**Kick-off memo: small robot car on mecanum wheels**

Schools and hobby labs that buy from our catalogue want a car that can drive in any direction, so that pupils can program motion and not just steering. We will make a palm-sized teaching car on four mecanum wheels, run from a gamepad or from the pupil's own program. We plan 2,000 a year. It is a cheap product, bought by the class set, so cost decides between ways that work equally well.

What it must do:

- Fit a storage tray: at most 150 mm long, 130 mm wide and 55 mm high, without receiver or attachments. At most 300 g empty.
- Carry 0.2 kg, centred on top.
- With that load, reach 0.3 m/s on the level, forwards and sideways, and climb a 1 in 10 ramp.
- Clear 12 mm under its lowest point, for cables and mat edges.
- Drive for a 45-minute lesson on one charge, indoors and dry, on desks and hard floors.
- Take a gamepad receiver with the nine-contact PlayStation 2 plug, and four 9 g hobby servos with three-pin plugs at 2.54 mm pitch, all moving together.
- Take construction parts drilled at 8 mm pitch for 3 mm screws.
- Charge and load programs through USB-C.
- Have one off control that stops every wheel. A program that resets must stop them too.
- Keep fingers and hair out of the drives.
- Let a teacher change a wheel, a motor or the battery with hand tools and no soldering.

We assemble, solder and test in house, and have a small machine shop and a few printers. Our regular suppliers cover sheet metal, castings, turned and headed parts, plastic and rubber moulding, extrusions, springs, circuit boards, die-cut goods, motors and fasteners.

---

## What the desk and the ramp ask

I size for the brief's limits: 0.3 kg of car plus 0.2 kg of load, or 4.9 N.

- **Wheel load:** 4.9 / 4 = 1.23 N. The chassis is stiff and unsprung, so on an uneven desk two diagonal wheels may carry everything: 2.45 N each.
- **Ramp:** 0.49 N for the slope and 0.49 N for drag (10%, assumed). Per wheel that is 0.98 / 4 × 24 mm = 5.9 N mm.
- **Side push:** with a grip of 0.8, a roller at 45° passes 0.8 × 2.45 = 2 N along its axis. That is 1.4 N forwards and 1.4 N sideways into the drive.

## Layout

| Choice | Taken | Alternative | Why it loses |
|---|---|---|---|
| Chassis | the circuit boards themselves | aluminium tray under a board | 1.5 mm sheet of the lower deck's area adds about 35 g and another piece |
| Decks | two, one above the other | one | the same area at 60 mm wide would be more than 250 mm long |
| Motors | 12 × 10 mm gearmotors, back to back | common plastic-cased gearmotors | four weigh about 120 g, against 40 g |
| Rollers per wheel | nine | eight | each must be about 24 mm long, and the wheel grows about 2 mm wider |
| Hub | two halves | one moulding | seen along the axis, the lugs of one side cover the other's and trap the mould |

The ground clearance sets the wheel: 12 mm, plus 1.8 for a screw head, 1.6 for the board and 6.6 from deck to axle, makes a radius of at least 22. I take 24.

Across the car, the 60 mm deck, 2 mm of air on each side and two 26 mm wheels add up to 116 mm. The motors' front faces stand 58 mm apart, which leaves 6.4 mm between their solder tags. Between the wheels the lower deck widens to 90 mm, 2.3 mm clear of the treads. These wings hold the charging socket, the buttons and accessory holes.

The decks stand 20 mm apart, because the battery leads arch to 17.7 mm. In the upper deck, the receiver's window leaves 13 mm of board width. With 2 N at the window's edge, 56 N mm / 5.5 mm³ = 10 MPa, which is little for FR4.

## Keeping a wheel of rollers round

Each roller is a barrel 21.4 mm long and 8.8 mm thick, with its outline on a 44 mm arc. That brings its ends to 6.2 mm before their edges are rounded, within about 0.01 mm of the true curve for a 48 mm wheel. A roller carries over about 38° of its 40° share, and the dip between two is under 0.01 mm.

The soft tyre sits on a hard core that turns on a 1.5 mm steel pin. The core is 0.2 mm longer than the tyre at each end, so it rubs on the lug and the rubber doesn't. The pin bends at 2.45 × 22.3 / 4 = 13.7 N mm, or 41 MPa.

Front left and rear right wheels are right-handed, the others left-handed. The two halves of a hub are the same piece turned over, so four wheels need two hub moulds and not four.

## Reaching a wheel that the shaft doesn't

| Per wheel | Needed | Available |
|---|---|---|
| Torque | 5.9 N mm on the ramp | 16 held, 64 at stall |
| Speed on the level | 119 rpm for 0.3 m/s | about 162 rpm loaded, 170 free |

The gearmotor has a 75.8:1 spur train. Its shaft ends 6.7 mm short of the wheel's middle plane, so a hexagonal brass coupling carries on from it. A set screw holds the coupling on the shaft's flat, and one M2.5 screw holds the wheel. At the gearbox's face the shaft bends at 2.45 × 16 + 1.4 × 24 = 73 N mm, under 40 MPa on about 2 mm³. Its weak point is the 1 mm tail inside the gearbox, which steadies it with about 11 N: 11 × 2.75 / 0.098 = about 310 MPa at the tail's root. That is for a car on two wheels, but the stress reverses with every turn and the sharp step raises it, so the tail may crack from fatigue. Before release the steel's fatigue limit has to be got from the maker and set against this; if it is too low, the wheel needs a bearing of its own outside the gearbox. Either way it has to be tested.

A bracket closes round the open gears and holds the gearbox by its two front threads. Two pegs square it on the deck, and two screws from below hold it.

## Materials and processes

| Piece | Material | Process, and what it asks |
|---|---|---|
| Lower and upper deck | FR4 | routed, drilled, populated; rounded inner corners |
| Right and left hub half | ABS | moulded in a plain mould; the 45° pin holes are drilled in a jig |
| Wheel centre | PA6 | moulded; drafted stem and socket |
| Roller core | PP | moulded, parted at its swell |
| Roller tyre | TPE | moulded over the core |
| Roller pin | stainless steel 304 | headed from wire, knurled |
| Coupling | brass C360 | hexagon bar, turned from both ends, cross-drilled |
| Motor bracket | ABS | moulded with one slide for the gearbox bay |
| Tape | foam | die-cut |

Gearmotors, battery, posts, solder nuts, screws, plugs and headers are bought.

## One cell, 6 volts

One 1.0 Ah lithium cell feeds a step-up converter, so the motors see 6 V as the cell runs down. Driving takes 0.4 A at 6 V, plus about 1 W for logic: 3.4 W / 0.9 / 3.7 V = 1 A.

With every load at its limit the cell gives 7.8 A. Its plug therefore has three 3 A contacts per pole and one for the thermistor. The resettable fuse holds 6 A, so that peak must stay short.

The off button opens the main switch. The motor bridges sleep unless the controller holds them awake, so a reset stops the wheels.

Motor leads run over the cans to two-pole plugs, and two seven-pin strips join the decks. No lead crosses a moving joint.

## Assembly and service

1. Solder the sockets to the lower deck. Screw each motor into its bracket, fit its coupling, and screw the drive to the deck.
2. Tape down the cell and plug in the leads.
3. Slide two hub halves onto each wheel centre and drive three screws. Lay in the rollers and press their pins from outside.
4. Fit the wheels, one screw each.
5. Screw the posts into the upper deck's nuts, plug the deck on, and drive four screws from below.

A wheel comes off by its one screw, and a drift pushes a roller's pin out. For a motor or the battery, the upper deck comes off first, and for a motor its wheel too.

## Check against the brief

| Target | Verdict |
|---|---|
| 150 × 130 × 55 mm | met: 136 × 116 × 48 |
| 300 g | not shown yet: 272 g is an estimate, 262 for the pieces and about 10 for chips and leads, without the wheels' cover, the motors' cut-offs and the 6 V rail's clamp; to be weighed with all three |
| 0.2 kg on top | deck met, with 10 MPa at the window, where FR4 breaks at over 300; the gearmotors' shafts are open: fatigue at the tail to be worked out, and to be tested on uneven desks |
| 0.3 m/s loaded | forwards 0.41 on paper; sideways to be tested |
| 1 in 10 ramp | met on paper, with all four wheels down: 5.9 of 16 N mm |
| 12 mm clearance | met: 14.0 under the bracket screws |
| 45 minutes | about 60 on paper; to be tested |
| Gamepad receiver | to be tested: its body must pass a 12.6 mm window |
| Four servos moving | open: 1.5 A is enough for four moving, but for only two starting at once. The servo supply must grow or the controller must stagger the starts; to be tested |
| 8 mm pitch parts | met: three 3.2 mm holes at each end of both decks |
| USB-C | one socket to charge, one to program; to be tested on the first boards |
| Off control, reset | to be tested on the first boards |
| Fingers and hair | missed for hair: the gears are shut in, but it can wind round the couplings and rollers. Before release the wheels need a removable cover, for which the tray leaves 7 mm on each side and on top and the weight limit about 28 g; how it is held and how it shuts the wheels' inner sides, 2 mm from the deck, have to be worked out, and hair under its edge has to be tested |
| Hand-tool service | met: spare motors and batteries are sold with their leads and plugs |
| 2,000 a year, cheap | processes suit the volume; not costed |

Weak spots, which I accept except where marked open:

- The servo supply won't hold four stalled servos.
- Without encoders or suspension the car drifts, and pupils must correct it.
- The lug noses stay only 0.7 mm inside the tread, so they may rub on soft carpet.
- The 6 V rail has no clamp. Pushed faster than about 0.7 m/s while off, the motors may lift it past the servo limiter's 7 V. This one stays open: the lower deck needs a clamp between 6 and 7 V before release.
- The current limits are sums, still to be measured.

## Jammed wheels

Stopping a jammed wheel is left to the program, which a pupil may write without it, and a motor held at stall can get hot enough to burn a finger. Before release the lower deck needs a cut-off for each motor that works without the program but lets the wheel start; one for all four won't do, because together they take 0.4 A running and a single one takes 0.36 A at stall. The trip current and the delay have to be worked out, since a motor jammed at half voltage draws only about 0.18 A, against 0.1 A running. The model still lacks these cut-offs, the 6 V rail's clamp and the wheels' cover.

design.py (build123d, millimetres) builds the pieces and their assembly, and ends with product, the parts list, where each made piece names the folder of its shop programs. Its other words: bodies: what moves as one, the first standing still; joins: how the copies of a body hold; joints: a tree, each at 0 in the pose drawn; couples: gears, screws, belts and cables; rolls: how it runs on the floor; cables: drawn only; order: each copy with the way it comes from, and how far; show: about six seconds of the product at work; along: threaded on before the wire is fixed; carries: the load of its use; yearly: how many are made in a year; spec: the ratings, loads, sizes and flows of such a product; drives: what moves each axis; tools: tool points with their payload; unit: two parts of one bought reducer or screw. Part 1 of 2:

FILE: design.py
"""A teaching car on four mecanum wheels, whose chassis is two circuit boards. +y is forward."""
from math import cos, prod, radians, sqrt, tan
from types import SimpleNamespace

from build123d import *


# Running gear
WHEEL_R = 24
WHEELBASE = 88
TRACK = 90
# name, side (+1 right), end (+1 front), lean of the top roller toward the front in degrees
CORNERS = [("front left", -1, 1, -15), ("front right", 1, 1, -1), ("rear right", 1, -1, -22), ("rear left", -1, -1, -5)]
DRAFT, BORE_DRAFT, ROOT_FILLET = 1, 0.6, 0.5

# Roller: its outline is the arc that keeps the wheel round
ROLLERS = 9
ROLLER_ANGLE = 45
TYRE_R, TYRE_L, TYRE_ARC, TYRE_EDGE = 4.4, 21.4, 44, 0.4
ROLLER_CIRCLE = WHEEL_R - TYRE_R
CORE_L, CORE_END_D, CORE_MID_D = 21.8, 4.2, 4.6  # the swell keys the tyre
CORE_BORE = 1.7  # parallel, so that the roller doesn't rock: 0.2 of play on the pin
CORE_LEAD = 0.3
END_PLAY = 0.5

# Hub half: z = 0 is the wheel's middle plane, where the two halves meet under the rollers
HUB_W = 13
WEB = 1.5
DRUM_R, DRUM_BORE_R = 14.7, 13.3
RING_R, RING_Z, RING_FOOT_Z, RING_FACE_R, RING_ARC, RING_LEAD = 16.8, 9.7, 6.5, 15.4, 5, 0.4
LUG_FACE = (CORE_L + END_PLAY) / 2
LUG_HALF, LUG_DEEP, LUG_DROP, LUG_ROOT = 2.8, 4.6, 0.9, 9.1  # the nose stays 0.7 inside the tread
SEAT, SEAT_R, GROOVE_L, GROOVE_TIP_R = 2.2, 1.3, 6, 0.3  # teardrop groove in the lug's back; its floor seats the pin's head
PIN_HOLE = 1.55
PILOT_HOLE = 11.6
HUB_SCREWS, SCREW_CIRCLE, HUB_SCREW_HOLE = 3, 8.6, 2.4
PEG_D, PEG_L, PEG_HOLE, PEG_CIRCLE, PEG_ANGLE = 2.4, 1.4, 2.6, 10, 40  # clock the halves

# Roller pin: drawn wire through both lugs. A straight knurl under its head grips the outer lug; its tail slides in the inner one, where a drift pushes it out again
PIN_D, PIN_HEAD_D, PIN_HEAD_H, PIN_ROUND, PIN_TIP = 1.5, 2.2, 0.5, 0.25, 0.2
KNURL_D, KNURL_L, KNURL_LEAD = 1.62, 1.9, 0.2  # over its ridges, which bite in; its mean diameter is the wire's, so it doesn't swell the lug
PIN_L = 2 * (LUG_FACE + SEAT)

# N20 gearmotor, 6 V; z = 0 is its front face
FREE_RPM, STALL_TORQUE = 170, 0.064
MOTOR_W, MOTOR_H = 12, 10
GEARBOX_L, PLATE_T, MID_PLATE_Z, MID_PLATE_T = 9, 1, -6, 0.7
CAN_L, CAN_WALL, CAP_L, CAP_BOSS_D, CAP_BOSS_L = 13.8, 0.5, 1.2, 5, 1.2
TAG_X, TAG_L = 3.5, 1.8
TONGUE_W, TONGUE_L, DIMPLE_D, DIMPLE_Z = 2, 1.2, 1.4, -10.6
SHAFT_D, SHAFT_FLAT, SHAFT_L = 3, 2.5, 9.3
MOTOR_BOSS_D, MOTOR_BOSS_H, MOTOR_THREADS = 3.9, 0.6, 9
ARBOR_D, BUSH_PLAY = 1, 0.04
ARMATURE_D, ARMATURE_L, ARMATURE_Z, AIR_GAP = 7.6, 7, -18.5, 0.2
GEAR_POSTS = [(4.6, 3.6), (-4.6, -3.6)]
GEAR_DISTANCE, GEAR_BEARING = 3.55, -25  # two arbors stand opposite each other, beside the motor's axis
# From the rotor outward: teeth of pinion and wheel, z and width of the wheel, and the bearing from pinion to wheel
STAGES = [(13, 34, -7.6, 1, GEAR_BEARING), (12, 34, -5.2, 0.9, GEAR_BEARING + 180), (13, 35, -4.1, 1, GEAR_BEARING + 180), (10, 38, -2.9, 1.8, GEAR_BEARING)]
RATIO = prod(wheel / pinion for pinion, wheel, *_ in STAGES)
ARBORS = [Pos((Rot(0, 0, GEAR_BEARING) * Pos(k * GEAR_DISTANCE, 0)).position) for k in (0, 1, 0, -1)]  # of the rotor and the three gears
MOTOR_X = 29  # of the gearbox's face
MOTOR_BACK = GEARBOX_L + CAN_L + CAP_L
MOTOR_SCREW_D, MOTOR_SCREW_L, MOTOR_SCREW_HOLE = 1.6, 3, 1.8
AXLE_OVER_DECK = 6.6

# Coupling: hexagon bar, held on the 3 mm D shaft by a set screw on the flat; z = 0 is its inner end
COUPLING_AF, COUPLING_L, COUPLING_LEAD = 7, 16, 0.3
SHAFT_IN, SHAFT_PILOT_D, REAMER_SHORT = 5.5, 2.8, 0.1  # the shaft's end stops on the flat floor of the reamed bore
SET_SCREW_D, SET_SCREW_L, SET_SCREW_Z = 2, 3, 2.8
WHEEL_SCREW_D, WHEEL_SCREW_L, WHEEL_PITCH, WHEEL_THREAD, WHEEL_DRILLED = 2.5, 6, 0.45, 5.5, 7.5
COUPLING_Z = MOTOR_X + SHAFT_L - SHAFT_IN - TRACK / 2  # in the wheel

# Wheel centre: its socket takes the motor's torque, its bosses pass it to the hub
CENTRE_R, CENTRE_Z, CENTRE_T = 13.2, 8.5, 1.5
SPOKES, SPOKE_W, WINDOW_IN_R, WINDOW_OUT_R, WINDOW_CORNER = 6, 4.8, 6.5, 11.6, 0.7
RIB_W, RIB_H, NAVE_R = 1.8, 0.7, 4
STEM_D, STEM_END, STEM_LEAD = 11.4, -5, 0.4  # pilots the hub halves
SOCKET_PLAY, STEM_FLOOR, WHEEL_SCREW_HOLE, WHEEL_SCREW_WELL = 0.15, 2, 2.9, 5.6
FLOOR_Z = COUPLING_Z + COUPLING_L
BOSS_D, BOSS_PILOT, BOSS_RIB = 4.4, 1.75, 1.4  # for 2.2 tapping screws

# Decks
BOARD_T = 1.6
DECK_W, DECK_L, DECK_CORNER = 60, 124, 3
WING_SPAN, WING_L, WING_CORNER = 90, 37, 1
DECK_GAP = 20
LOWER_TOP = WHEEL_R - AXLE_OVER_DECK
UPPER_Z = LOWER_TOP + DECK_GAP
UPPER_TOP = UPPER_Z + BOARD_T
HOLE_INSET, M2_HOLE, ACCESSORY_HOLE, ACCESSORY_PITCH = 3, 2.4, 3.2, 8
WING_HOLE_X, WING_HOLE_Y = 39, 11
POSTS = [(side * (DECK_W / 2 - HOLE_INSET), end * (DECK_L / 2 - HOLE_INSET)) for _, side, end, _ in CORNERS]
END_HOLES = [(k * ACCESSORY_PITCH, end * (DECK_L / 2 - HOLE_INSET)) for end in (1, -1) for k in (-1, 0, 1)]
WING_HOLES = [(side * WING_HOLE_X, end * WING_HOLE_Y) for _, side, end, _ in CORNERS]
RECEIVER_Y = -20
SLOT_W, SLOT_L, SLOT_CORNER = 47, 12.6, 4.5

# M2 standoffs, screwed from below; each one's stud goes into a nut that is piloted and soldered under the upper deck
POST_NUT_D, POST_NUT_H, POST_PILOT_D, POST_PILOT_L, POST_HOLE = 4.35, 2, 2.8, 1.4, 3
POST_AF, POST_L, POST_THREAD, POST_STUD, POST_RELIEF = 4, DECK_GAP - POST_NUT_H, 6, 3, 0.6

# Motor bracket: a socket that shuts in the gears, with a front wall to which the gearbox is screwed
BRACKET_WALL, BRACKET_PLAY, BRACKET_FRONT, BAY_L, BAY_LEAD, BOSS_HOLE = 1.5, 0.1, 1.8, 10.5, 0.4, 4
EAR_X, EAR_Y, EAR_R, EAR_H, EAR_BOSS_H = -6.5, 10, 3.6, 2, 8.6  # bosses for 2.2 tapping screws
DOWEL_X, DOWEL_Y, DOWEL_D, DOWEL_L, DOWEL_HOLE = -2.5, 6.6, 2, 1.3, 2.1  # two pegs square it on the deck
EARS, DOWELS = ([(side * (MOTOR_X + x), end * WHEELBASE / 2 + way * y) for _, side, end, _ in CORNERS for way in (1, -1)] for x, y in ((EAR_X, EAR_Y), (DOWEL_X, DOWEL_Y)))

# Headers and strips, 2.54 pitch with 0.64 square pins
PITCH, POST_PIN, PIN_OUT, PIN_TAIL, HEADER_HOLE = 2.54, 0.64, 6, 3, 1
HEADER_PINS, HEADER_X, HEADER_Y = 4, 9.6, -46
BUS_HEADERS = [(-HEADER_X + k * PITCH, HEADER_Y) for k in (-1, 0, 1)]
SERVO_HEADERS = [(HEADER_X + k * PITCH, HEADER_Y) for k in (-1, 0, 1)]  # ground, supply, signal
JUMPER_AT, JUMPER_H = (13.7, -34), 6
STRIP_PINS, STRIP_H, STRIP_DEEP, STRIP_GRIP = 7, 8.5, 6.5, 0.04  # joins the decks
STRIPS = [(side * 23.5, 9.2) for side in (-1, 1)]
ISP_AT = (-24.7, 37.2)

# PlayStation 2 receiver socket: three groups of three contacts
RECEIVER_W, RECEIVER_L, RECEIVER_H, RECEIVER_WALL, RECEIVER_DEEP = 44, 10.6, 18.6, 1.2, 8
RECEIVER_PITCH, RECEIVER_BLOCK_W, RECEIVER_BLOCK_L = 4, 11.2, 4.6
RECEIVER_PINS = [(k * RECEIVER_PITCH, 0) for k in range(-4, 5)]

# JST PH sockets and plugs for the motors, JST XH for the cell
PH = SimpleNamespace(pitch=2, wide=4.5, high=6, wall=0.5, floor=1.5, end=1.95, offset=0.55, pin=0.5, hole=0.75, mated=8)
XH = SimpleNamespace(pitch=2.5, wide=5.75, high=7, wall=0.8, floor=2, end=2.45, offset=0.5, pin=0.64, hole=1, mated=9.8)
PLUG_GRIP = 0.02
MOTOR_LEAD_D, CELL_LEAD_D = 0.9, 1.3  # AWG 28 and AWG 22
MOTOR_SOCKETS = [(side * 10, end * 32.5) for _, side, end, _ in CORNERS]
CELL_POLES, CELL_SOCKET = 7, (26, -10.5)  # three contacts for each pole, one for the thermistor
CELL_LEAD_Y, CELL_LEAD_PITCH, CELL_LEAD_BEND, CELL_LEAD_Z, CELL_LEAD_FAN = -6, 1.5, 4.5, 17, 16  # the leads arch over the cell, so that the plug can be lifted

# Lithium pouch cell 103040 on foam tape, its protection board to the left
CELL_L, CELL_W, CELL_T, CELL_BOARD_L, CELL_BOARD_T = 42, 30, 10, 4, 4
CELL_Y = 2
TAPE_L, TAPE_W, TAPE_T, TAPE_CORNER = 32, 22, 1, 2

ON_FLOOR = (Align.CENTER, Align.CENTER, Align.MIN)
HANGING = (Align.CENTER, Align.CENTER, Align.MAX)


def row(count, pitch, at=(0, 0)):
    """Evenly spaced places along y, the front one first."""
    return [(at[0], at[1] + ((count - 1) / 2 - k) * pitch) for k in range(count)]


def row_x(count, pitch, at=(0, 0)):
    """Evenly spaced places along x, the left one first."""
    return [(at[0] + (k - (count - 1) / 2) * pitch, at[1]) for k in range(count)]


def roller_place(hand, k):
    """Roller k in its wheel: x points outward, z along the roller. hand: +1 right-handed, -1 left-handed."""
    return Rot(0, 0, 360 / ROLLERS * k) * Pos(ROLLER_CIRCLE, 0, 0) * Rot(-ROLLER_ANGLE * hand, 0, 0)


# ---------------------------------------------------------------- wheels

def roller_core_body():
    with BuildPart() as body:
        with BuildSketch(Plane.XZ):
            Polygon((0, -CORE_L / 2), (CORE_END_D / 2, -CORE_L / 2), (CORE_MID_D / 2, 0), (CORE_END_D / 2, CORE_L / 2), (0, CORE_L / 2), align=None)
        revolve(axis=Axis.Z)
    return body.part


def make_roller_core():
    with BuildPart() as core:
        add(roller_core_body())
        Cylinder(CORE_BORE / 2, CORE_L, mode=Mode.SUBTRACT)
        chamfer(core.edges().filter_by(GeomType.CIRCLE).group_by(SortBy.RADIUS)[0], CORE_LEAD)
    return core.part


def make_roller_tyre():
    end_r = TYRE_R - TYRE_ARC + sqrt(TYRE_ARC ** 2 - (TYRE_L / 2) ** 2)
    with BuildPart() as tyre:
        with BuildSketch(Plane.XZ) as barrel:
            with BuildLine():
                ThreePointArc((end_r, -TYRE_L / 2), (TYRE_R, 0), (end_r, TYRE_L / 2))
                Polyline((end_r, TYRE_L / 2), (0, TYRE_L / 2), (0, -TYRE_L / 2), (end_r, -TYRE_L / 2))
            make_face()
            fillet(barrel.vertices().group_by(Axis.X)[-1], TYRE_EDGE)
        revolve(axis=Axis.Z)
        add(roller_core_body(), mode=Mode.SUBTRACT)
    return tyre.part


def make_roller_pin():
    """The origin is under the head; the shank points to -z."""
    with BuildPart() as pin:
        Cylinder(PIN_D / 2, PIN_L, align=HANGING)
        chamfer(pin.edges().sort_by(Axis.Z)[0], PIN_TIP)
        Cylinder(KNURL_D / 2, KNURL_L, align=HANGING)
        with Locations((0, 0, -KNURL_L)):
            Cone(PIN_D / 2, KNURL_D / 2, KNURL_LEAD, align=HANGING)
        Cylinder(PIN_HEAD_D / 2, PIN_HEAD_H, align=ON_FLOOR)
        fillet(pin.edges().sort_by(Axis.Z)[-1], PIN_ROUND)
    return pin.part


def teardrop(plane, head_r, tip_r, shift):
    with BuildSketch(plane) as drop:
        slope = (head_r - tip_r) / GROOVE_L
        nx, ny = -slope, sqrt(1 - slope ** 2)
        with BuildLine():
            head = ThreePointArc((head_r * nx, shift - head_r * ny), (head_r, shift), (head_r * nx, shift + head_r * ny))
            tip = ThreePointArc((tip_r * nx - GROOVE_L, shift + tip_r * ny), (-tip_r - GROOVE_L, shift), (tip_r * nx - GROOVE_L, shift - tip_r * ny))
            Line(head @ 1, tip @ 0)
            Line(tip @ 1, head @ 0)
        make_face()
    return drop.sketch


def lug_post():
    """A post with a bullet nose that carries on the roller's outline, in the roller's coordinates."""
    section = Plane((-LUG_DROP, 0, LUG_FACE), (0, 1, 0), (1, 0, 0))
    with BuildPart() as lug:
        with BuildSketch(section):
            Ellipse(LUG_HALF, LUG_DEEP)
            Rectangle(2 * LUG_HALF + 1, LUG_DEEP + 1, align=(Align.CENTER, Align.MIN), mode=Mode.INTERSECT)
        extrude(amount=-LUG_ROOT)
        with BuildSketch(section):
            Ellipse(LUG_HALF, LUG_DEEP)
            Rectangle(LUG_HALF + 1, LUG_DEEP + 1, align=(Align.MAX, Align.MIN), mode=Mode.INTERSECT)
        revolve(axis=Axis((-LUG_DROP, 0, 0), (0, 0, 1)), revolution_arc=180)
    return lug.part


def lug_groove(hand):
    """It opens toward the wheel's face, so that the mould draws out of it."""
    rise = LUG_DEEP - SEAT + 0.2
    spread = rise * tan(radians(ROLLER_ANGLE + 2 * DRAFT)) / 2
    floor = Plane.XY.offset(LUG_FACE + SEAT)
    with BuildPart() as groove:
        loft([teardrop(floor, SEAT_R, GROOVE_TIP_R, 0), teardrop(floor.offset(rise), SEAT_R + spread, GROOVE_TIP_R + spread, -hand * spread)], ruled=True)
    return groove.part


def hub_moulding(hand):
    slope = tan(radians(DRAFT))
    bore_top = DRUM_BORE_R + (HUB_W - WEB) * slope
    post, groove = lug_post(), lug_groove(hand)
    with BuildPart() as hub:
        with BuildSketch(Plane.XZ):
            with BuildLine():
                Polyline((0, 0), (DRUM_R, 0), (DRUM_R + 3 * slope * RING_FOOT_Z, RING_FOOT_Z), (RING_R, RING_Z))
                RadiusArc((RING_R, RING_Z), (RING_FACE_R, HUB_W), -RING_ARC)
                Polyline((RING_FACE_R, HUB_W), (0, HUB_W), (0, 0))
            make_face()
        revolve(axis=Axis.Z)
        add([roller_place(hand, k) * post for k in range(ROLLERS)])
        add([roller_place(hand, k) * groove for k in range(ROLLERS)], mode=Mode.SUBTRACT)
        with BuildSketch(Plane.XZ) as room:
            Polygon((0, -1), (PILOT_HOLE / 2, -1), (PILOT_HOLE / 2, WEB - 0.4), (PILOT_HOLE / 2 + 0.4, WEB), (DRUM_BORE_R, WEB), (bore_top, HUB_W - RING_LEAD),
                    (bore_top + RING_LEAD + 1, HUB_W + 1), (0, HUB_W + 1), align=None)
            fillet(room.vertices().sort_by_distance((DRUM_BORE_R, WEB, 0))[0], WEB / 2)
        revolve(axis=Axis.Z, mode=Mode.SUBTRACT)
        with PolarLocations(SCREW_CIRCLE, HUB_SCREWS):
            Cylinder(HUB_SCREW_HOLE / 2, WEB, align=ON_FLOOR, mode=Mode.SUBTRACT)
        with PolarLocations(PEG_CIRCLE, HUB_SCREWS, -PEG_ANGLE):
            Cylinder(PEG_HOLE / 2, WEB, align=ON_FLOOR, mode=Mode.SUBTRACT)
        with PolarLocations(PEG_CIRCLE, HUB_SCREWS, PEG_ANGLE):
            Cylinder(PEG_D / 2, PEG_L, align=HANGING)
        chamfer(hub.edges().group_by(Axis.Z)[0], 0.3)
    return hub.part


def hub_half(hand):
    with BuildPart() as hub:
        add(hub_moulding(hand))
        with Locations(*[roller_place(hand, k) * Pos(0, 0, LUG_FACE + SEAT / 2) for k in range(ROLLERS)]):
            Cylinder(PIN_HOLE / 2, SEAT + 0.4, mode=Mode.SUBTRACT)
    return hub.part


def make_right_hub_half():
    return hub_half(1)


def make_left_hub_half():
    return hub_half(-1)


def make_coupling():
    corner_r = COUPLING_AF / 2 / cos(radians(30))
    face_r = COUPLING_AF / 2 - 0.1
    core_r = (WHEEL_SCREW_D - WHEEL_PITCH) / 2
    with BuildPart() as coupling:
        with BuildSketch(Plane.XZ):
            rise = corner_r + 0.1 - face_r
            Polygon((0, 0), (face_r, 0), (face_r + rise, rise), (face_r + rise, COUPLING_L - rise), (face_r, COUPLING_L), (0, COUPLING_L), align=None)
            Polygon((0, 0), (SHAFT_D / 2 + COUPLING_LEAD, 0), (SHAFT_D / 2, COUPLING_LEAD), (SHAFT_D / 2, SHAFT_IN - REAMER_SHORT), (SHAFT_PILOT_D / 2, SHAFT_IN), (0, SHAFT_IN),
                    align=None, mode=Mode.SUBTRACT)
            with Locations((0, COUPLING_L)):
                Polygon((0, 0), (0, -WHEEL_DRILLED - core_r / tan(radians(59))), (core_r, -WHEEL_DRILLED), (core_r, -WHEEL_THREAD), (WHEEL_SCREW_D / 2, -WHEEL_THREAD),
                        (WHEEL_SCREW_D / 2, 0), align=None, mode=Mode.SUBTRACT)
        revolve(axis=Axis.Z)
        with BuildSketch():
            RegularPolygon(COUPLING_AF / 2, 6, major_radius=False)
        extrude(amount=COUPLING_L, mode=Mode.INTERSECT)
        with Locations(Pos(0, 0, SET_SCREW_Z) * Rot(-90, 0, 0)):
            Cylinder(SET_SCREW_D / 2, COUPLING_AF, align=ON_FLOOR, mode=Mode.SUBTRACT)
    return coupling.part


def make_wheel_centre():
    """The silver spoked face; its stem pilots the hub and is screwed onto the coupling."""
    top = CENTRE_Z + CENTRE_T
    boss_h, lean = CENTRE_Z - WEB, tan(radians(DRAFT))
    with BuildPart() as centre:
        with BuildSketch(Plane.XY.offset(CENTRE_Z)):
            Circle(CENTRE_R)
            with BuildSketch(mode=Mode.SUBTRACT) as windows:
                Circle(WINDOW_OUT_R)
                Circle(WINDOW_IN_R, mode=Mode.SUBTRACT)
                with PolarLocations(CENTRE_R / 2, SPOKES):
                    Rectangle(CENTRE_R, SPOKE_W, mode=Mode.SUBTRACT)
                fillet(windows.vertices(), WINDOW_CORNER / 2)
        extrude(amount=CENTRE_T)
        with BuildSketch(Plane.XY.offset(top)):
            Circle(NAVE_R)
            with PolarLocations(WINDOW_OUT_R / 2 + 0.3, SPOKES):
                Rectangle(WINDOW_OUT_R + 0.6, RIB_W)
        extrude(amount=RIB_H, taper=25)
        with BuildSketch(Plane.XZ):
            tip_r, root_r = (STEM_D / 2 + z * tan(radians(BORE_DRAFT)) for z in (STEM_END + STEM_LEAD, CENTRE_Z))
            Polygon((0, STEM_END), (tip_r - STEM_LEAD, STEM_END), (tip_r, STEM_END + STEM_LEAD), (root_r, CENTRE_Z), (0, CENTRE_Z), align=None)
        revolve(axis=Axis.Z)
        fillet([e for e in centre.edges().filter_by(GeomType.CIRCLE) if abs(e.radius - root_r) < 0.01], ROOT_FILLET)
        with BuildSketch(Plane.XY.offset(CENTRE_Z)):
            with PolarLocations(SCREW_CIRCLE, HUB_SCREWS):
                Circle(BOSS_D / 2 + boss_h * lean)
                Rectangle(SCREW_CIRCLE / 2, BOSS_RIB + 2 * boss_h * lean, align=(Align.MAX, Align.CENTER))
        extrude(amount=-boss_h, taper=DRAFT)
        with Locations((0, 0, WEB)):
            with PolarLocations(SCREW_CIRCLE, HUB_SCREWS):
                Cone(BOSS_PILOT / 2 + 0.03, BOSS_PILOT / 2 - 0.04, boss_h, align=ON_FLOOR, mode=Mode.SUBTRACT)
        with BuildSketch(Plane.XY.offset(FLOOR_Z + STEM_FLOOR)):
            Circle(WHEEL_SCREW_WELL / 2)
        extrude(amount=top + RIB_H - FLOOR_Z - STEM_FLOOR, taper=-DRAFT, mode=Mode.SUBTRACT)
        with BuildSketch(Plane.XY.offset(STEM_END)):
            RegularPolygon((COUPLING_AF + SOCKET_PLAY) / 2 + (FLOOR_Z - STEM_END) * tan(radians(BORE_DRAFT)), 6, major_radius=False)
        extrude(amount=FLOOR_Z - STEM_END, taper=BORE_DRAFT, mode=Mode.SUBTRACT)
        with Locations((0, 0, STEM_END)):
            Cone(COUPLING_AF / 2 + 2 * STEM_LEAD, COUPLING_AF / 2, 2 * STEM_LEAD, align=ON_FLOOR, mode=Mode.SUBTRACT)
        with Locations((0, 0, FLOOR_Z)):
            Cylinder(WHEEL_SCREW_HOLE / 2, STEM_FLOOR, align=ON_FLOOR, mode=Mode.SUBTRACT)
    return centre.part


# ---------------------------------------------------------------- drives

def bracket_body():
    """The bracket's outside. The origin is on the deck under the gearbox's face; the shaft points to +x."""
    slope = tan(radians(DRAFT))
    high = AXLE_OVER_DECK + MOTOR_H / 2 + BRACKET_PLAY + BRACKET_WALL
    front, back = BRACKET_FRONT + AXLE_OVER_DECK * slope, -BAY_L
    with BuildPart() as body:
        with Locations(((front + back) / 2, 0)):
            Box(front - back, MOTOR_W + 2 * (BRACKET_PLAY + BRACKET_WALL + high * slope), high, align=ON_FLOOR)
        draft(body.faces().filter_by(Axis.Z, reverse=True), Plane.XY, DRAFT)
        fillet(body.faces().sort_by(Axis.Z)[-1].edges().filter_by(Axis.X), BRACKET_WALL)
        for wide, height in ((2 * EAR_R, EAR_H), (BOSS_D + 2 * EAR_BOSS_H * slope, EAR_BOSS_H)):
            with BuildSketch():
                with Locations((EAR_X, 0)):
                    SlotCenterToCenter(2 * EAR_Y, wide, rotation=90)
            extrude(amount=height, taper=DRAFT)
        with Locations((DOWEL_X, DOWEL_Y), (DOWEL_X, -DOWEL_Y)):
            Cylinder(DOWEL_D / 2, DOWEL_L, align=HANGING)
        chamfer(body.edges().group_by(Axis.Z)[0], 0.3)
    return body.part


def bracket_bay():
    """The gearbox's room, with a lead-in at its mouth and the holes for the boss and the two screws."""
    face = Plane((0, 0, AXLE_OVER_DECK), (0, 1, 0), (1, 0, 0))
    grow = BRACKET_PLAY + BAY_L * tan(radians(BORE_DRAFT))
    with BuildPart() as bay:
        for depth, room in ((0, BRACKET_PLAY), (BAY_L - 2 * BAY_LEAD, grow), (BAY_L, grow + BAY_LEAD)):
            with BuildSketch(face.offset(-depth)):
                RectangleRounded(MOTOR_W + 2 * room, MOTOR_H + 2 * room, 0.4 + room)
        loft(ruled=True)
        with BuildSketch(face):
            Circle(BOSS_HOLE / 2)
            with GridLocations(MOTOR_THREADS, 0, 2, 1):
                Circle(MOTOR_SCREW_HOLE / 2)
        extrude(amount=BRACKET_FRONT + 0.1)
        with Locations(face):
            Cone(BOSS_HOLE / 2 + 0.3, BOSS_HOLE / 2, 0.3, align=ON_FLOOR)
    return bay.part


def make_motor_bracket():
    with BuildPart() as bracket:
        add(bracket_body())
        add(bracket_bay(), mode=Mode.SUBTRACT)
        with Locations((EAR_X, EAR_Y), (EAR_X, -EAR_Y)):
            Cone(BOSS_PILOT / 2 + 0.04, BOSS_PILOT / 2 - 0.04, EAR_BOSS_H, align=ON_FLOOR, mode=Mode.SUBTRACT)
            Cone(M2_HOLE / 2, BOSS_PILOT / 2, 0.5, align=ON_FLOOR, mode=Mode.SUBTRACT)
    return bracket.part


def make_gearbox():
    """Three brass plates on two posts, with the bush of the output shaft."""
    with BuildPart() as box:
        with BuildSketch(Plane.XY, Plane.XY.offset(PLATE_T - GEARBOX_L)):
            RectangleRounded(MOTOR_W, MOTOR_H, 0.6)
        extrude(amount=-PLATE_T)
        with BuildSketch(Plane.XY.offset(MID_PLATE_Z)):
            RectangleRounded(MOTOR_W, MOTOR_H, 0.6)
            with Locations(ARBORS[1] * Pos(-1.4, 1.4)):
                Rectangle(MOTOR_W, MOTOR_H, align=(Align.MIN, Align.MAX), mode=Mode.SUBTRACT)  # the first gear's pinion passes here
        extrude(amount=MID_PLATE_T)
        with Locations(*GEAR_POSTS):
            Cylinder(1.1, GEARBOX_L, align=HANGING)
        Cylinder(MOTOR_BOSS_D / 2, MOTOR_BOSS_H, align=ON_FLOOR)
        Cylinder((SHAFT_D + BUSH_PLAY) / 2, 2 * PLATE_T + 0.2, mode=Mode.SUBTRACT)
        with Locations(*ARBORS[1:]):
            Cylinder((ARBOR_D + BUSH_PLAY) / 2, GEARBOX_L, align=HANGING, mode=Mode.SUBTRACT)
        with Locations((0, 0, PLATE_T - GEARBOX_L)):
            Cylinder(2, PLATE_T, align=HANGING, mode=Mode.SUBTRACT)  # takes the can's nose
        with GridLocations(MOTOR_THREADS, 0, 2, 1):
            Cylinder(MOTOR_SCREW_D / 2, PLATE_T, align=HANGING, mode=Mode.SUBTRACT)
    return box.part


def teeth(stage, count, bottom, top):
    module = 2 * GEAR_DISTANCE / sum(STAGES[stage][:2])
    root, tip = module * (count / 2 - 1.25), module * (count / 2 + 1)
    with BuildPart() as gear:
        with BuildSketch(Plane.XY.offset(bottom)):
            Circle(root)
            with PolarLocations(0, count):
                Polygon((root - module / 2, -module), (tip, -module / 3), (tip, module / 3), (root - module / 2, module), align=None)
        extrude(amount=top - bottom)
    return gear.part


def stage_wheel(stage):
    _, count, z, width, _ = STAGES[stage]
    return teeth(stage, count, z, z + width)


def stage_pinion(stage, bottom):
    count, _, z, width, _ = STAGES[stage]
    return teeth(stage, count, bottom, z + width)


def double_gear(stage, arbor_l):
    """The wheel of one stage with the pinion of the next; without an arbor it idles on the output shaft's tail."""
    with BuildPart() as gear:
        add([stage_wheel(stage), stage_pinion(stage + 1, STAGES[stage][2])])
        if arbor_l:
            Cylinder(ARBOR_D / 2, arbor_l, align=HANGING)
        else:
            Hole((ARBOR_D + BUSH_PLAY) / 2, GEARBOX_L)
    return gear.part


def make_first_gear():
    return double_gear(0, GEARBOX_L)


def make_second_gear():
    return double_gear(1, 0)


def make_third_gear():
    return double_gear(2, -MID_PLATE_Z)


def make_motor_shaft():
    with BuildPart() as shaft:
        add(stage_wheel(3))
        Cylinder(ARBOR_D / 2, -MID_PLATE_Z, align=HANGING)
        with Locations((0, 0, SHAFT_L)):
            Cylinder(SHAFT_D / 2, SHAFT_L - STAGES[3][2], align=HANGING)
        chamfer(shaft.edges().sort_by(Axis.Z)[-1], 0.3)
        with Locations((0, SHAFT_FLAT - SHAFT_D / 2, MOTOR_BOSS_H + 0.4)):
            Box(SHAFT_D, SHAFT_D, SHAFT_L, align=(Align.CENTER, Align.MIN, Align.MIN), mode=Mode.SUBTRACT)
    return shaft.part


def make_motor_rotor():
    """Three wound poles, with the commutator behind them and the pinion in front."""
    with BuildPart() as rotor:
        add(stage_pinion(0, PLATE_T - GEARBOX_L + 0.1))
        with Locations((0, 0, -MOTOR_BACK)):
            Cylinder(ARBOR_D / 2, MOTOR_BACK + STAGES[0][2], align=ON_FLOOR)
        with BuildSketch(Plane.XY.offset(ARMATURE_Z)):
            Circle(ARMATURE_D / 2)
            with PolarLocations(ARMATURE_D / 2, 3, 60):
                Rectangle(ARMATURE_D - 3, 1, mode=Mode.SUBTRACT)
        extrude(amount=ARMATURE_L)
        with Locations((0, 0, ARMATURE_Z + ARMATURE_L / 2)):
            with PolarLocations(ARMATURE_D / 4, 3):
                Box(2.2, 2.6, ARMATURE_L + 2.6)  # coils
        with Locations((0, 0, ARMATURE_Z)):
            Cylinder(1.1, 3.8, align=HANGING)
    return rotor.part


def can_section(z, inset=0):
    with BuildSketch(Plane.XY.offset(z)) as section:
        Circle(MOTOR_W / 2 - inset)
        Rectangle(MOTOR_W + 1, MOTOR_H - 2 * inset, mode=Mode.INTERSECT)
    return section.sketch


def cap_tongues():
    """They key the cap in a notch in each flat of the can."""
    with BuildPart() as tongues:
        with Locations((0, 0, CAP_L - MOTOR_BACK)):
            with GridLocations(0, MOTOR_H - CAN_WALL, 1, 2):
                Box(TONGUE_W, CAN_WALL, TONGUE_L, align=ON_FLOOR)
    return tongues.part


def make_motor_can():
    with BuildPart() as can:
        extrude(can_section(-GEARBOX_L), amount=-CAN_L)
        extrude(can_section(-GEARBOX_L - CAN_WALL, CAN_WALL), amount=-CAN_L, mode=Mode.SUBTRACT)
        with Locations((0, 0, -GEARBOX_L)):
            Cylinder(2, PLATE_T, align=ON_FLOOR)  # nose with the front bush
        Cylinder((ARBOR_D + BUSH_PLAY) / 2, MOTOR_BACK, align=HANGING, mode=Mode.SUBTRACT)
        with BuildSketch(*[Plane.XZ.offset(k * MOTOR_H / 2) for k in (1, -1)]):
            with Locations((0, ARMATURE_Z + ARMATURE_L / 2)):
                with GridLocations(3.2, 0, 2, 1):
                    SlotOverall(6, 0.7, rotation=90)  # pressed in to hold the magnets
        extrude(amount=0.2, both=True, mode=Mode.SUBTRACT)
        with BuildSketch(*[Plane.YZ.offset(k * MOTOR_W / 2) for k in (1, -1)]):
            with Locations((0, DIMPLE_Z)):
                Circle(DIMPLE_D / 2)  # the magnets' stop
        extrude(amount=0.2, both=True, mode=Mode.SUBTRACT)
        add(cap_tongues(), mode=Mode.SUBTRACT)
    return can.part


def make_motor_magnet():
    with BuildPart() as magnet:
        with BuildSketch(Plane.XY.offset(ARMATURE_Z - 1)):
            Circle(MOTOR_W / 2 - CAN_WALL)
            Circle(ARMATURE_D / 2 + AIR_GAP, mode=Mode.SUBTRACT)
            with Locations((2, 0)):
                Rectangle(MOTOR_W, MOTOR_H - 2 * CAN_WALL, align=(Align.MIN, Align.CENTER), mode=Mode.INTERSECT)
        extrude(amount=ARMATURE_L + 2)
    return magnet.part


def make_motor_cap():
    """It carries the rear bush, the two brushes and their solder tags."""
    with BuildPart() as cap:
        extrude(can_section(-MOTOR_BACK), amount=CAP_L)
        add(cap_tongues())
        with Locations((0, 0, -MOTOR_BACK)):
            Cylinder(CAP_BOSS_D / 2, CAP_BOSS_L, align=HANGING)
            with GridLocations(2 * TAG_X, 0, 2, 1):
                Box(0.3, 1.5, TAG_L, align=HANGING)
            with GridLocations(0, 2.4, 1, 2):
                Box(2 * TAG_X, 0.2, CAP_L + 2, align=ON_FLOOR)
            Hole((ARBOR_D + BUSH_PLAY) / 2, CAP_L)
    return cap.part


# ---------------------------------------------------------------- decks

def make_lower_deck():
    with BuildPart() as deck:
        with BuildSketch() as outline:
            RectangleRounded(DECK_W, DECK_L, DECK_CORNER)
            Rectangle(WING_SPAN, WING_L)
            fillet([v for v in outline.vertices() if abs(abs(v.Y) - WING_L / 2) < 0.01], WING_CORNER)
            with Locations(*POSTS, *EARS):
                Circle(M2_HOLE / 2, mode=Mode.SUBTRACT)
            with Locations(*DOWELS):
                Circle(DOWEL_HOLE / 2, mode=Mode.SUBTRACT)
            with Locations(*END_HOLES, *WING_HOLES):
                Circle(ACCESSORY_HOLE / 2, mode=Mode.SUBTRACT)
            with Locations(*[p for at in STRIPS for p in row(STRIP_PINS, PITCH, at)], *[(x, y + RECEIVER_Y) for x, y in RECEIVER_PINS]):
                Circle(HEADER_HOLE / 2, mode=Mode.SUBTRACT)
            with Locations(*[p for at in MOTOR_SOCKETS for p in row_x(2, PH.pitch, at)]):
                Circle(PH.hole / 2, mode=Mode.SUBTRACT)
            with Locations(*row(CELL_POLES, XH.pitch, CELL_SOCKET)):
                Circle(XH.hole / 2, mode=Mode.SUBTRACT)
        extrude(amount=BOARD_T)
    return deck.part


def make_upper_deck():
    with BuildPart() as deck:
        with BuildSketch():
            RectangleRounded(DECK_W, DECK_L, DECK_CORNER)
            with Locations((0, RECEIVER_Y)):
                RectangleRounded(SLOT_W, SLOT_L, SLOT_CORNER, mode=Mode.SUBTRACT)
            with Locations(*POSTS):
                Circle(POST_HOLE / 2, mode=Mode.SUBTRACT)
            with Locations(*END_HOLES):
                Circle(ACCESSORY_HOLE / 2, mode=Mode.SUBTRACT)
            with Locations(*[p for at in BUS_HEADERS + SERVO_HEADERS for p in row(HEADER_PINS, PITCH, at)], *row_x(2, PITCH, JUMPER_AT)):
                Circle(HEADER_HOLE / 2, mode=Mode.SUBTRACT)
            with Locations(ISP_AT):
                with GridLocations(PITCH, PITCH, 2, 3):
                    Circle(HEADER_HOLE / 2, mode=Mode.SUBTRACT)
        extrude(amount=BOARD_T)
    return deck.part


def make_tape():
    with BuildPart() as tape:
        with BuildSketch():
            RectangleRounded(TAPE_L, TAPE_W, TAPE_CORNER)
        extrude(amount=TAPE_T)
    return tape.part


def make_post():
    with BuildPart() as post:
        with BuildSketch():
            RegularPolygon(POST_AF / 2, 6, major_radius=False)
        extrude(amount=POST_L)
        Cylinder(1, POST_THREAD, align=ON_FLOOR, mode=Mode.SUBTRACT)
        with Locations((0, 0, POST_L)):
            Cylinder(0.75, POST_RELIEF, align=ON_FLOOR)
        with Locations((0, 0, POST_L + POST_RELIEF)):
            Cylinder(1, POST_STUD - POST_RELIEF, align=ON_FLOOR)
        chamfer(post.edges().sort_by(Axis.Z)[-1], 0.24)
    return post.part


def make_post_nut():
    """z = 0 is the face that is soldered to the board; the pilot points up."""
    with BuildPart() as nut:
        Cylinder(POST_NUT_D / 2, POST_NUT_H, align=HANGING)
        Cylinder(POST_PILOT_D / 2, POST_PILOT_L, align=ON_FLOOR)
        chamfer(nut.edges().sort_by(Axis.Z)[-1], 0.15)
        Hole(1)
    return nut.part


# ---------------------------------------------------------------- bought electric parts; z = 0 is the board's face

def square_pins(count, bottom, top):
    with BuildPart() as pins:
        with Locations(*[(x, y, bottom) for x, y in row(count, PITCH)]):
            Box(POST_PIN, POST_PIN, top - bottom, align=ON_FLOOR)
        chamfer(pins.edges().group_by(Axis.Z)[-1], 0.15)
    return pins.part


def header_bar(count):
    with BuildPart() as bar:
        with BuildSketch():
            Rectangle(PITCH - 0.04, count * PITCH)
            with GridLocations(PITCH, PITCH, 2, count + 1):
                Rectangle(0.6, 0.6, rotation=45, mode=Mode.SUBTRACT)  # where the strip snaps
            with Locations(*row(count, PITCH)):
                Rectangle(POST_PIN - STRIP_GRIP, POST_PIN - STRIP_GRIP, mode=Mode.SUBTRACT)
        extrude(amount=PITCH)
    return bar.part


def make_header_bar():
    return header_bar(HEADER_PINS)


def make_header_pins():
    return square_pins(HEADER_PINS, -PIN_TAIL, PITCH + PIN_OUT)


def make_jumper_bar():
    return header_bar(2)


def make_jumper_pins():
    return square_pins(2, -PIN_TAIL, PITCH + PIN_OUT - 0.6)


def make_jumper():
    with BuildPart() as jumper:
        Box(PITCH - 0.04, 2 * PITCH, JUMPER_H, align=ON_FLOOR)
        chamfer(jumper.edges().group_by(Axis.Z)[-1], 0.2)
        with Locations(*row(2, PITCH)):
            Box(POST_PIN - STRIP_GRIP, POST_PIN - STRIP_GRIP, JUMPER_H - 0.5, align=ON_FLOOR, mode=Mode.SUBTRACT)
    return jumper.part


def make_deck_plug_bar():
    with BuildPart() as bar:
        with Locations((0, 0, 1)):
            add(header_bar(STRIP_PINS))
    return bar.part


def make_deck_plug_pins():
    """Long pins with staggered surface-mount feet."""
    with BuildPart() as pins:
        add(square_pins(STRIP_PINS, 0, DECK_GAP - STRIP_H + PIN_OUT))
        for k, (x, y) in enumerate(row(STRIP_PINS, PITCH)):
            with Locations((x + (-1) ** k * 1.1, y, 0)):
                Box(2.8, POST_PIN, POST_PIN, align=ON_FLOOR)
    return pins.part


def make_deck_socket():
    with BuildPart() as strip:
        Box(PITCH - 0.04, STRIP_PINS * PITCH, STRIP_H, align=ON_FLOOR)
        with BuildSketch(Plane.XY.offset(STRIP_H)):
            with Locations(*row(STRIP_PINS, PITCH)):
                Rectangle(POST_PIN - STRIP_GRIP, POST_PIN - STRIP_GRIP)  # the contact springs' grip
        extrude(amount=-STRIP_DEEP, mode=Mode.SUBTRACT)
        with Locations(*[(x, y, STRIP_H) for x, y in row(STRIP_PINS, PITCH)]):
            Cone(0.3, 0.9, 0.6, align=HANGING, mode=Mode.SUBTRACT)
        with Locations(*row(STRIP_PINS, PITCH)):
            Box(POST_PIN, POST_PIN, PIN_TAIL, align=HANGING)
    return strip.part


def make_receiver_socket():
    with BuildPart() as socket:
        with BuildSketch():
            RectangleRounded(RECEIVER_W, RECEIVER_L, SLOT_CORNER - 0.5)
        extrude(amount=RECEIVER_H)
        with BuildSketch(Plane.XY.offset(RECEIVER_H)):
            RectangleRounded(RECEIVER_W - 2 * RECEIVER_WALL, RECEIVER_L - 2 * RECEIVER_WALL, SLOT_CORNER - 0.5 - RECEIVER_WALL)
            with GridLocations(3 * RECEIVER_PITCH, 0, 3, 1):
                RectangleRounded(RECEIVER_BLOCK_W, RECEIVER_BLOCK_L, 1, mode=Mode.SUBTRACT)
            with Locations(*RECEIVER_PINS):
                Circle(0.8)
        extrude(amount=-RECEIVER_DEEP, mode=Mode.SUBTRACT)
        with Locations(*RECEIVER_PINS):
            Cylinder(0.45, PIN_TAIL, align=HANGING)
    return socket.part


def lead_socket(kind, poles):
    """The pins lie along x; the key's slot is in the -y wall."""
    long = (poles - 1) * kind.pitch + 2 * kind.end
    with BuildPart() as socket:
        with Locations((0, -kind.offset, 0)):
            Box(long, kind.wide, kind.high, align=ON_FLOOR)
        with Locations((0, -kind.offset, kind.floor)):
            Box(long - 2 * kind.wall, kind.wide - 2 * kind.wall, kind.high, align=ON_FLOOR, mode=Mode.SUBTRACT)
        with Locations((0, -kind.offset - kind.wide / 2, kind.floor + 1)):
            Box(1.2, 2 * kind.wall + 0.2, kind.high, align=ON_FLOOR, mode=Mode.SUBTRACT)
        with Locations(*[(x, y, -PIN_TAIL) for x, y in row_x(poles, kind.pitch)]):
            Box(kind.pin, kind.pin, PIN_TAIL + kind.high - 1, align=ON_FLOOR)
    return socket.part


def lead_plug(kind, poles):
    """Drawn as it sits in its socket."""
    long, high = (poles - 1) * kind.pitch + 2 * kind.end, kind.mated - kind.floor
    with BuildPart() as plug:
        with Locations((0, -kind.offset, kind.floor)):
            Box(long - 2 * kind.wall + 2 * PLUG_GRIP, kind.wide - 2 * kind.wall + 2 * PLUG_GRIP, high, align=ON_FLOOR)
        chamfer(plug.edges().group_by(Axis.Z)[0], 0.3)
        with Locations((0, -kind.offset, kind.mated)):
            Box(long, kind.wide, 0.8, align=HANGING)  # finger grip
        with Locations((0, -kind.offset - kind.wide / 2 + kind.wall, kind.floor + 1.2)):
            Box(1, 2 * kind.wall, high - 1.2, align=ON_FLOOR)  # key
        with Locations(*[(x, y, kind.floor) for x, y in row_x(poles, kind.pitch)]):
            Box(kind.pin, kind.pin, kind.high - kind.floor, align=ON_FLOOR, mode=Mode.SUBTRACT)
    return plug.part


def make_motor_socket():
    return lead_socket(PH, 2)


def make_motor_plug():
    return lead_plug(PH, 2)


def make_cell_socket():
    return lead_socket(XH, CELL_POLES)


def make_cell_plug():
    return lead_plug(XH, CELL_POLES)


def make_cell():
    with BuildPart() as cell:
        with Locations((-CELL_BOARD_L / 2, 0)):
            Box(CELL_L - CELL_BOARD_L, CELL_W, CELL_T, align=ON_FLOOR)
        fillet(cell.edges().filter_by(Axis.X), 3)
        fillet(cell.faces().sort_by(Axis.X)[0].edges(), 1.2)
    return cell.part


def make_cell_board():
    with BuildPart() as board:
        with Locations(((CELL_L - CELL_BOARD_L) / 2, 0, 1)):
            Box(CELL_BOARD_L, CELL_W - 3, CELL_BOARD_T, align=ON_FLOOR)
        fillet(board.faces().sort_by(Axis.X)[-1].edges(), 0.5)
    return board.part


# ---------------------------------------------------------------- standard screws

def pan_head(head_d, head_h):
    with BuildPart() as head:
        Cylinder(head_d / 2, head_h, align=ON_FLOOR)
        fillet(head.edges().sort_by(Axis.Z)[-1], head_h / 2)
        with BuildSketch(Plane.XY.offset(head_h)):
            Rectangle(head_d / 2, 0.5)
            Rectangle(0.5, head_d / 2)
        extrude(amount=-1, mode=Mode.SUBTRACT)
    return head.part


def machine_screw(d, length, head_h):
    with BuildPart() as screw:
        Cylinder(d / 2, length, align=HANGING)
        chamfer(screw.edges().sort_by(Axis.Z)[0], 0.12 * d)
        add(pan_head(2 * d, head_h))
    return screw.part


def make_deck_screw():
    return machine_screw(2, 6, 1.6)


def make_motor_screw():
    return machine_screw(MOTOR_SCREW_D, MOTOR_SCREW_L, 1.3)


def make_wheel_screw():
    return machine_screw(WHEEL_SCREW_D, WHEEL_SCREW_L, 2.1)


def make_set_screw():
    with BuildPart() as screw:
        Cylinder(SET_SCREW_D / 2, SET_SCREW_L, align=HANGING)
        chamfer(screw.edges().sort_by(Axis.Z)[0], 0.24)
        with BuildSketch():
            RegularPolygon(0.45, 6, major_radius=False)
        extrude(amount=-1.2, mode=Mode.SUBTRACT)
    return screw.part


def make_hub_screw():
    with BuildPart() as screw:
        with BuildSketch(Plane.XZ):
            Polygon((0, -9.5), (0.2, -9.5), (1.1, -7.74), (1.1, 0), (0, 0), align=None)
        revolve(axis=Axis.Z)
        add(pan_head(4.2, 1.8))
    return screw.part


def make_bracket_screw():
    return make_hub_screw()


# ---------------------------------------------------------------- places

def axle(side, end, x):
    """On a wheel's axis at x from the middle: z points outward, x upward."""
    return Location(Plane((side * x, end * WHEELBASE / 2, WHEEL_R), (0, 0, 1), (side, 0, 0)))


def train_places(shaft_angle):
    """The rotor and the three gears in their motor, each turned so that its teeth mesh with the next one's."""
    places, angle = [], shaft_angle
    for (pinion, wheel, _, _, bearing), arbor in zip(STAGES[::-1], ARBORS[::-1]):
        angle = bearing + (180 - wheel * (angle - bearing - 180)) / pinion
        places.insert(0, arbor * Rot(0, 0, angle))
    return places

HANDS = [-side * end for _, side, end, _ in CORNERS]
WHEELS = [axle(side, end, TRACK / 2) * Rot(0, 0, -side * lean) for _, side, end, lean in CORNERS]
SHAFTS = [wheel * Pos(0, 0, MOTOR_X - TRACK / 2) for wheel in WHEELS]
MOTORS = [axle(side, end, MOTOR_X) * Rot(0, 0, 90) for _, side, end, _ in CORNERS]
TRAINS = [[motor * place for place in train_places(-side * lean - 90)] for motor, (_, side, _, lean) in zip(MOTORS, CORNERS)]
BRACKETS = [Pos(side * MOTOR_X, end * WHEELBASE / 2, LOWER_TOP) * Rot(0, 0, 90 - 90 * side) for _, side, end, _ in CORNERS]
ROLLER_PLACES = [wheel * roller_place(hand, k) for wheel, hand in zip(WHEELS, HANDS) for k in range(ROLLERS)]
MOTOR_PLUGS = [Pos(x, y, LOWER_TOP) * Rot(0, 0, 0 if y > 0 else 180) for x, y in MOTOR_SOCKETS]
CELL_PLUG = Pos(*CELL_SOCKET, LOWER_TOP) * Rot(0, 0, 90)
CELL_PLACE = Pos(0, CELL_Y, LOWER_TOP + TAPE_T) * Rot(0, 0, 180)
COUPLINGS = [wheel * Pos(0, 0, COUPLING_Z) for wheel in WHEELS]
SET_SCREWS = [place * Pos(0, SHAFT_FLAT - SHAFT_D / 2 + SET_SCREW_L, SET_SCREW_Z) * Rot(-90, 0, 0) for place in COUPLINGS]
JUMPER_PLACE = Pos(*JUMPER_AT, UPPER_TOP) * Rot(0, 0, 90)
FLIP = Rot(180, 0, 0)

if __name__ == "__main__":
    right_half, left_half, centre, hub_screw = make_right_hub_half(), make_left_hub_half(), make_wheel_centre(), make_hub_screw()
    core, tyre, pin = make_roller_core(), make_roller_tyre(), make_roller_pin()
    gearbox, shaft, can, magnet, cap = make_gearbox(), make_motor_shaft(), make_motor_can(), make_motor_magnet(), make_motor_cap()
    rotor, first_gear, second_gear, third_gear = make_motor_rotor(), make_first_gear(), make_second_gear(), make_third_gear()
    coupling, set_screw, wheel_screw = make_coupling(), make_set_screw(), make_wheel_screw()
    bracket, bracket_screw, motor_screw = make_motor_bracket(), make_bracket_screw(), make_motor_screw()
    post, post_nut, deck_screw = make_post(), make_post_nut(), make_deck_screw()
    bar, pins = make_header_bar(), make_header_pins()
    strip, plug_bar, plug_pins = make_deck_socket(), make_deck_plug_bar(), make_deck_plug_pins()
    motor_socket, motor_plug = make_motor_socket(), make_motor_plug()
    assembly = Compound(children=[
        Pos(0, 0, LOWER_TOP - BOARD_T) * make_lower_deck(),  # Lower deck-1
        Pos(0, 0, UPPER_Z) * make_upper_deck(),  # Upper deck-1
        *[Pos(x, y, LOWER_TOP) * post for x, y in POSTS],  # Post
        *[Pos(x, y, UPPER_Z) * post_nut for x, y in POSTS],  # Post nut
        *[Pos(x, y, LOWER_TOP - BOARD_T) * FLIP * deck_screw for x, y in POSTS],  # Deck screw
        *[place * gearbox for place in MOTORS],  # Gearbox
        *[train[0] * rotor for train in TRAINS],  # Motor rotor
        *[train[1] * first_gear for train in TRAINS],  # First gear
        *[train[2] * second_gear for train in TRAINS],  # Second gear
        *[train[3] * third_gear for train in TRAINS],  # Third gear
        *[place * Rot(0, 0, turn) * magnet for place in MOTORS for turn in (0, 180)],  # Motor magnet
        *[place * can for place in MOTORS],  # Motor can
        *[place * cap for place in MOTORS],  # Motor cap
        *[place * shaft for place in SHAFTS],  # Motor shaft
        *[place * bracket for place in BRACKETS],  # Motor bracket
        *[place * Pos(x, y, BRACKET_FRONT) * motor_screw for place in MOTORS for x, y in row_x(2, MOTOR_THREADS)],  # Motor screw
        *[Pos(x, y, LOWER_TOP - BOARD_T) * FLIP * bracket_screw for x, y in EARS],  # Bracket screw
        *[place * coupling for place in COUPLINGS],  # Coupling
        *[place * set_screw for place in SET_SCREWS],  # Set screw
        *[wheel * Pos(0, 0, FLOOR_Z + STEM_FLOOR) * wheel_screw for wheel in WHEELS],  # Wheel screw
        *[wheel * way * right_half for wheel, hand in zip(WHEELS, HANDS) if hand > 0 for way in (Pos(), FLIP)],  # Right hub half
        *[wheel * way * left_half for wheel, hand in zip(WHEELS, HANDS) if hand < 0 for way in (Pos(), FLIP)],  # Left hub half
        *[wheel * centre for wheel in WHEELS],  # Wheel centre
        *[wheel * at * Pos(0, 0, -WEB) * FLIP * hub_screw for wheel in WHEELS for at in PolarLocations(SCREW_CIRCLE, HUB_SCREWS)],  # Hub screw
        *[place * core for place in ROLLER_PLACES],  # Roller core
        *[place * tyre for place in ROLLER_PLACES],  # Roller tyre
        *[place * Pos(0, 0, PIN_L / 2) * pin for place in ROLLER_PLACES],  # Roller pin
        Pos(CELL_BOARD_L / 2, CELL_Y, LOWER_TOP) * make_tape(),  # Tape-1
        CELL_PLACE * make_cell(),  # Cell-1
        CELL_PLACE * make_cell_board(),  # Cell board-1
        CELL_PLUG * make_cell_socket(),  # Cell socket-1
        CELL_PLUG * make_cell_plug(),  # Cell plug-1
        *[place * motor_socket for place in MOTOR_PLUGS],  # Motor socket
        *[place * motor_plug for place in MOTOR_PLUGS],  # Motor plug
        Pos(0, RECEIVER_Y, LOWER_TOP) * make_receiver_socket(),  # Receiver socket-1
        *[Pos(x, y, LOWER_TOP) * strip for x, y in STRIPS],  # Deck socket
        *[Pos(x, y, UPPER_Z) * FLIP * plug_bar for x, y in STRIPS],  # Deck plug bar
        *[Pos(x, y, UPPER_Z) * FLIP * plug_pins for x, y in STRIPS],  # Deck plug pins
        *[Pos(x, y, UPPER_TOP) * bar for x, y in BUS_HEADERS + SERVO_HEADERS[:1]],  # Black header bar
        Pos(*SERVO_HEADERS[1], UPPER_TOP) * bar,  # Red header bar-1
        Pos(*SERVO_HEADERS[2], UPPER_TOP) * bar,  # White header bar-1
        *[Pos(x, y, UPPER_TOP) * pins for x, y in BUS_HEADERS + SERVO_HEADERS],  # Header pins
        JUMPER_PLACE * make_jumper_bar(),  # Jumper bar-1
        JUMPER_PLACE * make_jumper_pins(),  # Jumper pins-1
        JUMPER_PLACE * Pos(0, 0, PITCH) * make_jumper(),  # Jumper-1
    ])

# ---------------------------------------------------------------- the product

UP, DOWN = [0, 0, 1], [0, 0, -1]
GEARMOTOR = f"GM12-N20 DC motor with {RATIO:.1f}:1 spur gearbox, 6 V, {FREE_RPM} rpm, 0.36 A and {STALL_TORQUE} N m at stall"
CELL = "lithium polymer pouch cell 103040, 3.7 V, 1000 mAh, 10 C, 10 A, with protection board, thermistor and leads"
HEADER = "pin header 1x4, 2.54 mm pitch, straight"
DECK_PLUG = "board stacking pin header 1x7, 2.54 mm pitch, surface mount, 17.5 mm pins"
JUMPER_HEADER = "pin header 1x2, 2.54 mm pitch, straight"
TRAIN = ("Motor rotor", "First gear", "Second gear", "Third gear", "Motor shaft")
HEADER_BARS = [f"Black header bar-{n}" for n in (1, 2, 3, 4)] + ["Red header bar-1", "White header bar-1"]


def point(place, x=0, y=0, z=0):
    return list((place * Pos(x, y, z)).position)


def way(place, x=0, y=0, z=0):
    return list((place * Pos(x, y, z)).position - place.position)


def copies(name, count):
    return [f"{name}-{n + 1}" for n in range(count)]


def motor_parts(w):
    return [*[f"{part}-{w + 1}" for part in ("Gearbox", "Motor can", "Motor cap", *TRAIN)], *pair("Motor magnet", w)]


def train_joints(w):
    """From the rotor to the wheel."""
    return [f"{CORNERS[w][0]} {part}" for part in ("rotor", "first gear", "second gear", "third gear", "wheel")]


def hub_halves(w):
    """The outer and the inner half of wheel w."""
    first = 2 * HANDS[:w].count(HANDS[w])
    return [f"{'Right' if HANDS[w] > 0 else 'Left'} hub half-{first + n}" for n in (1, 2)]


def hub_screws(w):
    return [f"Hub screw-{HUB_SCREWS * w + n + 1}" for n in range(HUB_SCREWS)]


def roller_numbers(w):
    return range(ROLLERS * w + 1, ROLLERS * (w + 1) + 1)


def wheel_steps(w):
    outer, inner = hub_halves(w)
    outward, inward = way(WHEELS[w], z=1), way(WHEELS[w], z=-1)
    steps = [{"put": [f"Wheel centre-{w + 1}"]}, {"put": [outer], "from": inward, "travel": 30}, {"put": [inner], "from": inward, "travel": 20},
             {"put": hub_screws(w), "from": inward, "travel": 25}]
    for n in roller_numbers(w):
        steps += [{"put": [f"@roller {n}"], "from": way(ROLLER_PLACES[n - 1], x=1), "travel": 12},
                  {"put": [f"Roller pin-{n}"], "from": way(ROLLER_PLACES[n - 1], z=1), "travel": 32}]
    return steps


def pair(name, w):
    return [f"{name}-{2 * w + n}" for n in (1, 2)]


def drive_steps(w):
    outward, inward = way(MOTORS[w], z=1), way(MOTORS[w], z=-1)
    return [{"put": [f"Motor bracket-{w + 1}"]}, {"put": motor_parts(w), "from": inward, "travel": 25}, {"put": pair("Motor screw", w), "from": outward, "travel": 12},
            {"put": [f"Coupling-{w + 1}"], "from": outward, "travel": 12}, {"put": [f"Set screw-{w + 1}"], "from": way(SET_SCREWS[w], z=1), "travel": 6}]


def motor_leads(w):
    """From the motor's two tags, up and over its can, down into its plug."""
    _, side, end, _ = CORNERS[w]
    leads = []
    for far, finish in ((1, "red pvc"), (-1, "black pvc")):
        tag = (side * (MOTOR_X - MOTOR_BACK - TAG_L / 2), end * (WHEELBASE / 2 + far * TAG_X), WHEEL_R + 0.75)
        contact = (MOTOR_SOCKETS[w][0] + side * far * PH.pitch / 2, MOTOR_SOCKETS[w][1], LOWER_TOP + PH.mated)
        crown = ((tag[0] + contact[0]) / 2, (tag[1] + contact[1]) / 2, UPPER_Z - 4.5 + 1.5 * far)
        leads.append({"d": MOTOR_LEAD_D, "finish": finish, "through": [["chassis", tag, UP], ["chassis", crown, [contact[0] - tag[0], contact[1] - tag[1], 0]], ["chassis", contact, DOWN]]})
    return leads


def cell_leads():
    """From the protection board, up and along over the cell, then fanning out and down into the plug."""
    leads = []
    start_x, crown, bend = (CELL_BOARD_L - CELL_L) / 2, LOWER_TOP + CELL_LEAD_Z, CELL_LEAD_BEND
    finishes = ["red pvc"] * 3 + ["dark grey pvc"] + ["black pvc"] * 3
    for (_, start_y), (x, y), finish in zip(row(CELL_POLES, CELL_LEAD_PITCH, (0, CELL_LEAD_Y)), row(CELL_POLES, XH.pitch, CELL_SOCKET), finishes):
        fan = Vector(x - CELL_LEAD_FAN, y - start_y).normalized()
        stations = [((start_x, start_y, LOWER_TOP + TAPE_T + 1 + CELL_BOARD_T), UP), ((start_x, start_y, crown - bend), UP), ((start_x + bend, start_y, crown), [1, 0, 0]),
                    ((CELL_LEAD_FAN - bend, start_y, crown), [1, 0, 0]), (tuple(Vector(x, y, crown) - fan * bend), list(fan)), ((x, y, crown - bend), DOWN),
                    ((x, y, LOWER_TOP + XH.mated), DOWN)]
        leads.append({"d": CELL_LEAD_D, "finish": finish, "through": [["chassis", *station] for station in stations]})
    return leads


product = {
    "name": "Mecanum wheel robot car",
    "yearly": 2000,
    "pieces": {
        "Lower deck": {"folder": "lower_deck", "material": "FR4", "finish": "black plastic"},
        "Upper deck": {"folder": "upper_deck", "material": "FR4", "finish": "black plastic"},
        "Right hub half": {"folder": "right_hub_half", "material": "ABS", "finish": "black plastic"},
        "Left hub half": {"folder": "left_hub_half", "material": "ABS", "finish": "black plastic"},
        "Wheel centre": {"folder": "wheel_centre", "material": "PA6", "finish": "#c9cbce plastic"},
        "Roller core": {"folder": "roller_core", "material": "PP", "finish": "black plastic"},
        "Roller tyre": {"folder": "roller_tyre", "material": "TPE", "finish": "black rubber"},
        "Roller pin": {"folder": "roller_pin", "material": "stainless steel 304", "finish": "blackened steel"},
        "Coupling": {"folder": "coupling", "material": "brass C360", "finish": "brass"},
        "Motor bracket": {"folder": "motor_bracket", "material": "ABS", "finish": "black plastic"},
        "Tape": {"folder": "tape", "material": "foam", "finish": "black foam"},
        "Gearbox": {"bought": GEARMOTOR, "material": "brass", "finish": "brass", "grams": 2.6,
                    "threads": [{"male": False, "d": MOTOR_SCREW_D, "pitch": 0.35, "from": [x, y, 0], "to": [x, y, -PLATE_T]} for x, y in row_x(2, MOTOR_THREADS)]},
        "First gear": {"bought": GEARMOTOR, "material": "steel", "finish": "steel", "grams": 0.25},
        "Second gear": {"bought": GEARMOTOR, "material": "steel", "finish": "steel", "grams": 0.15},
        "Third gear": {"bought": GEARMOTOR, "material": "steel", "finish": "steel", "grams": 0.2},
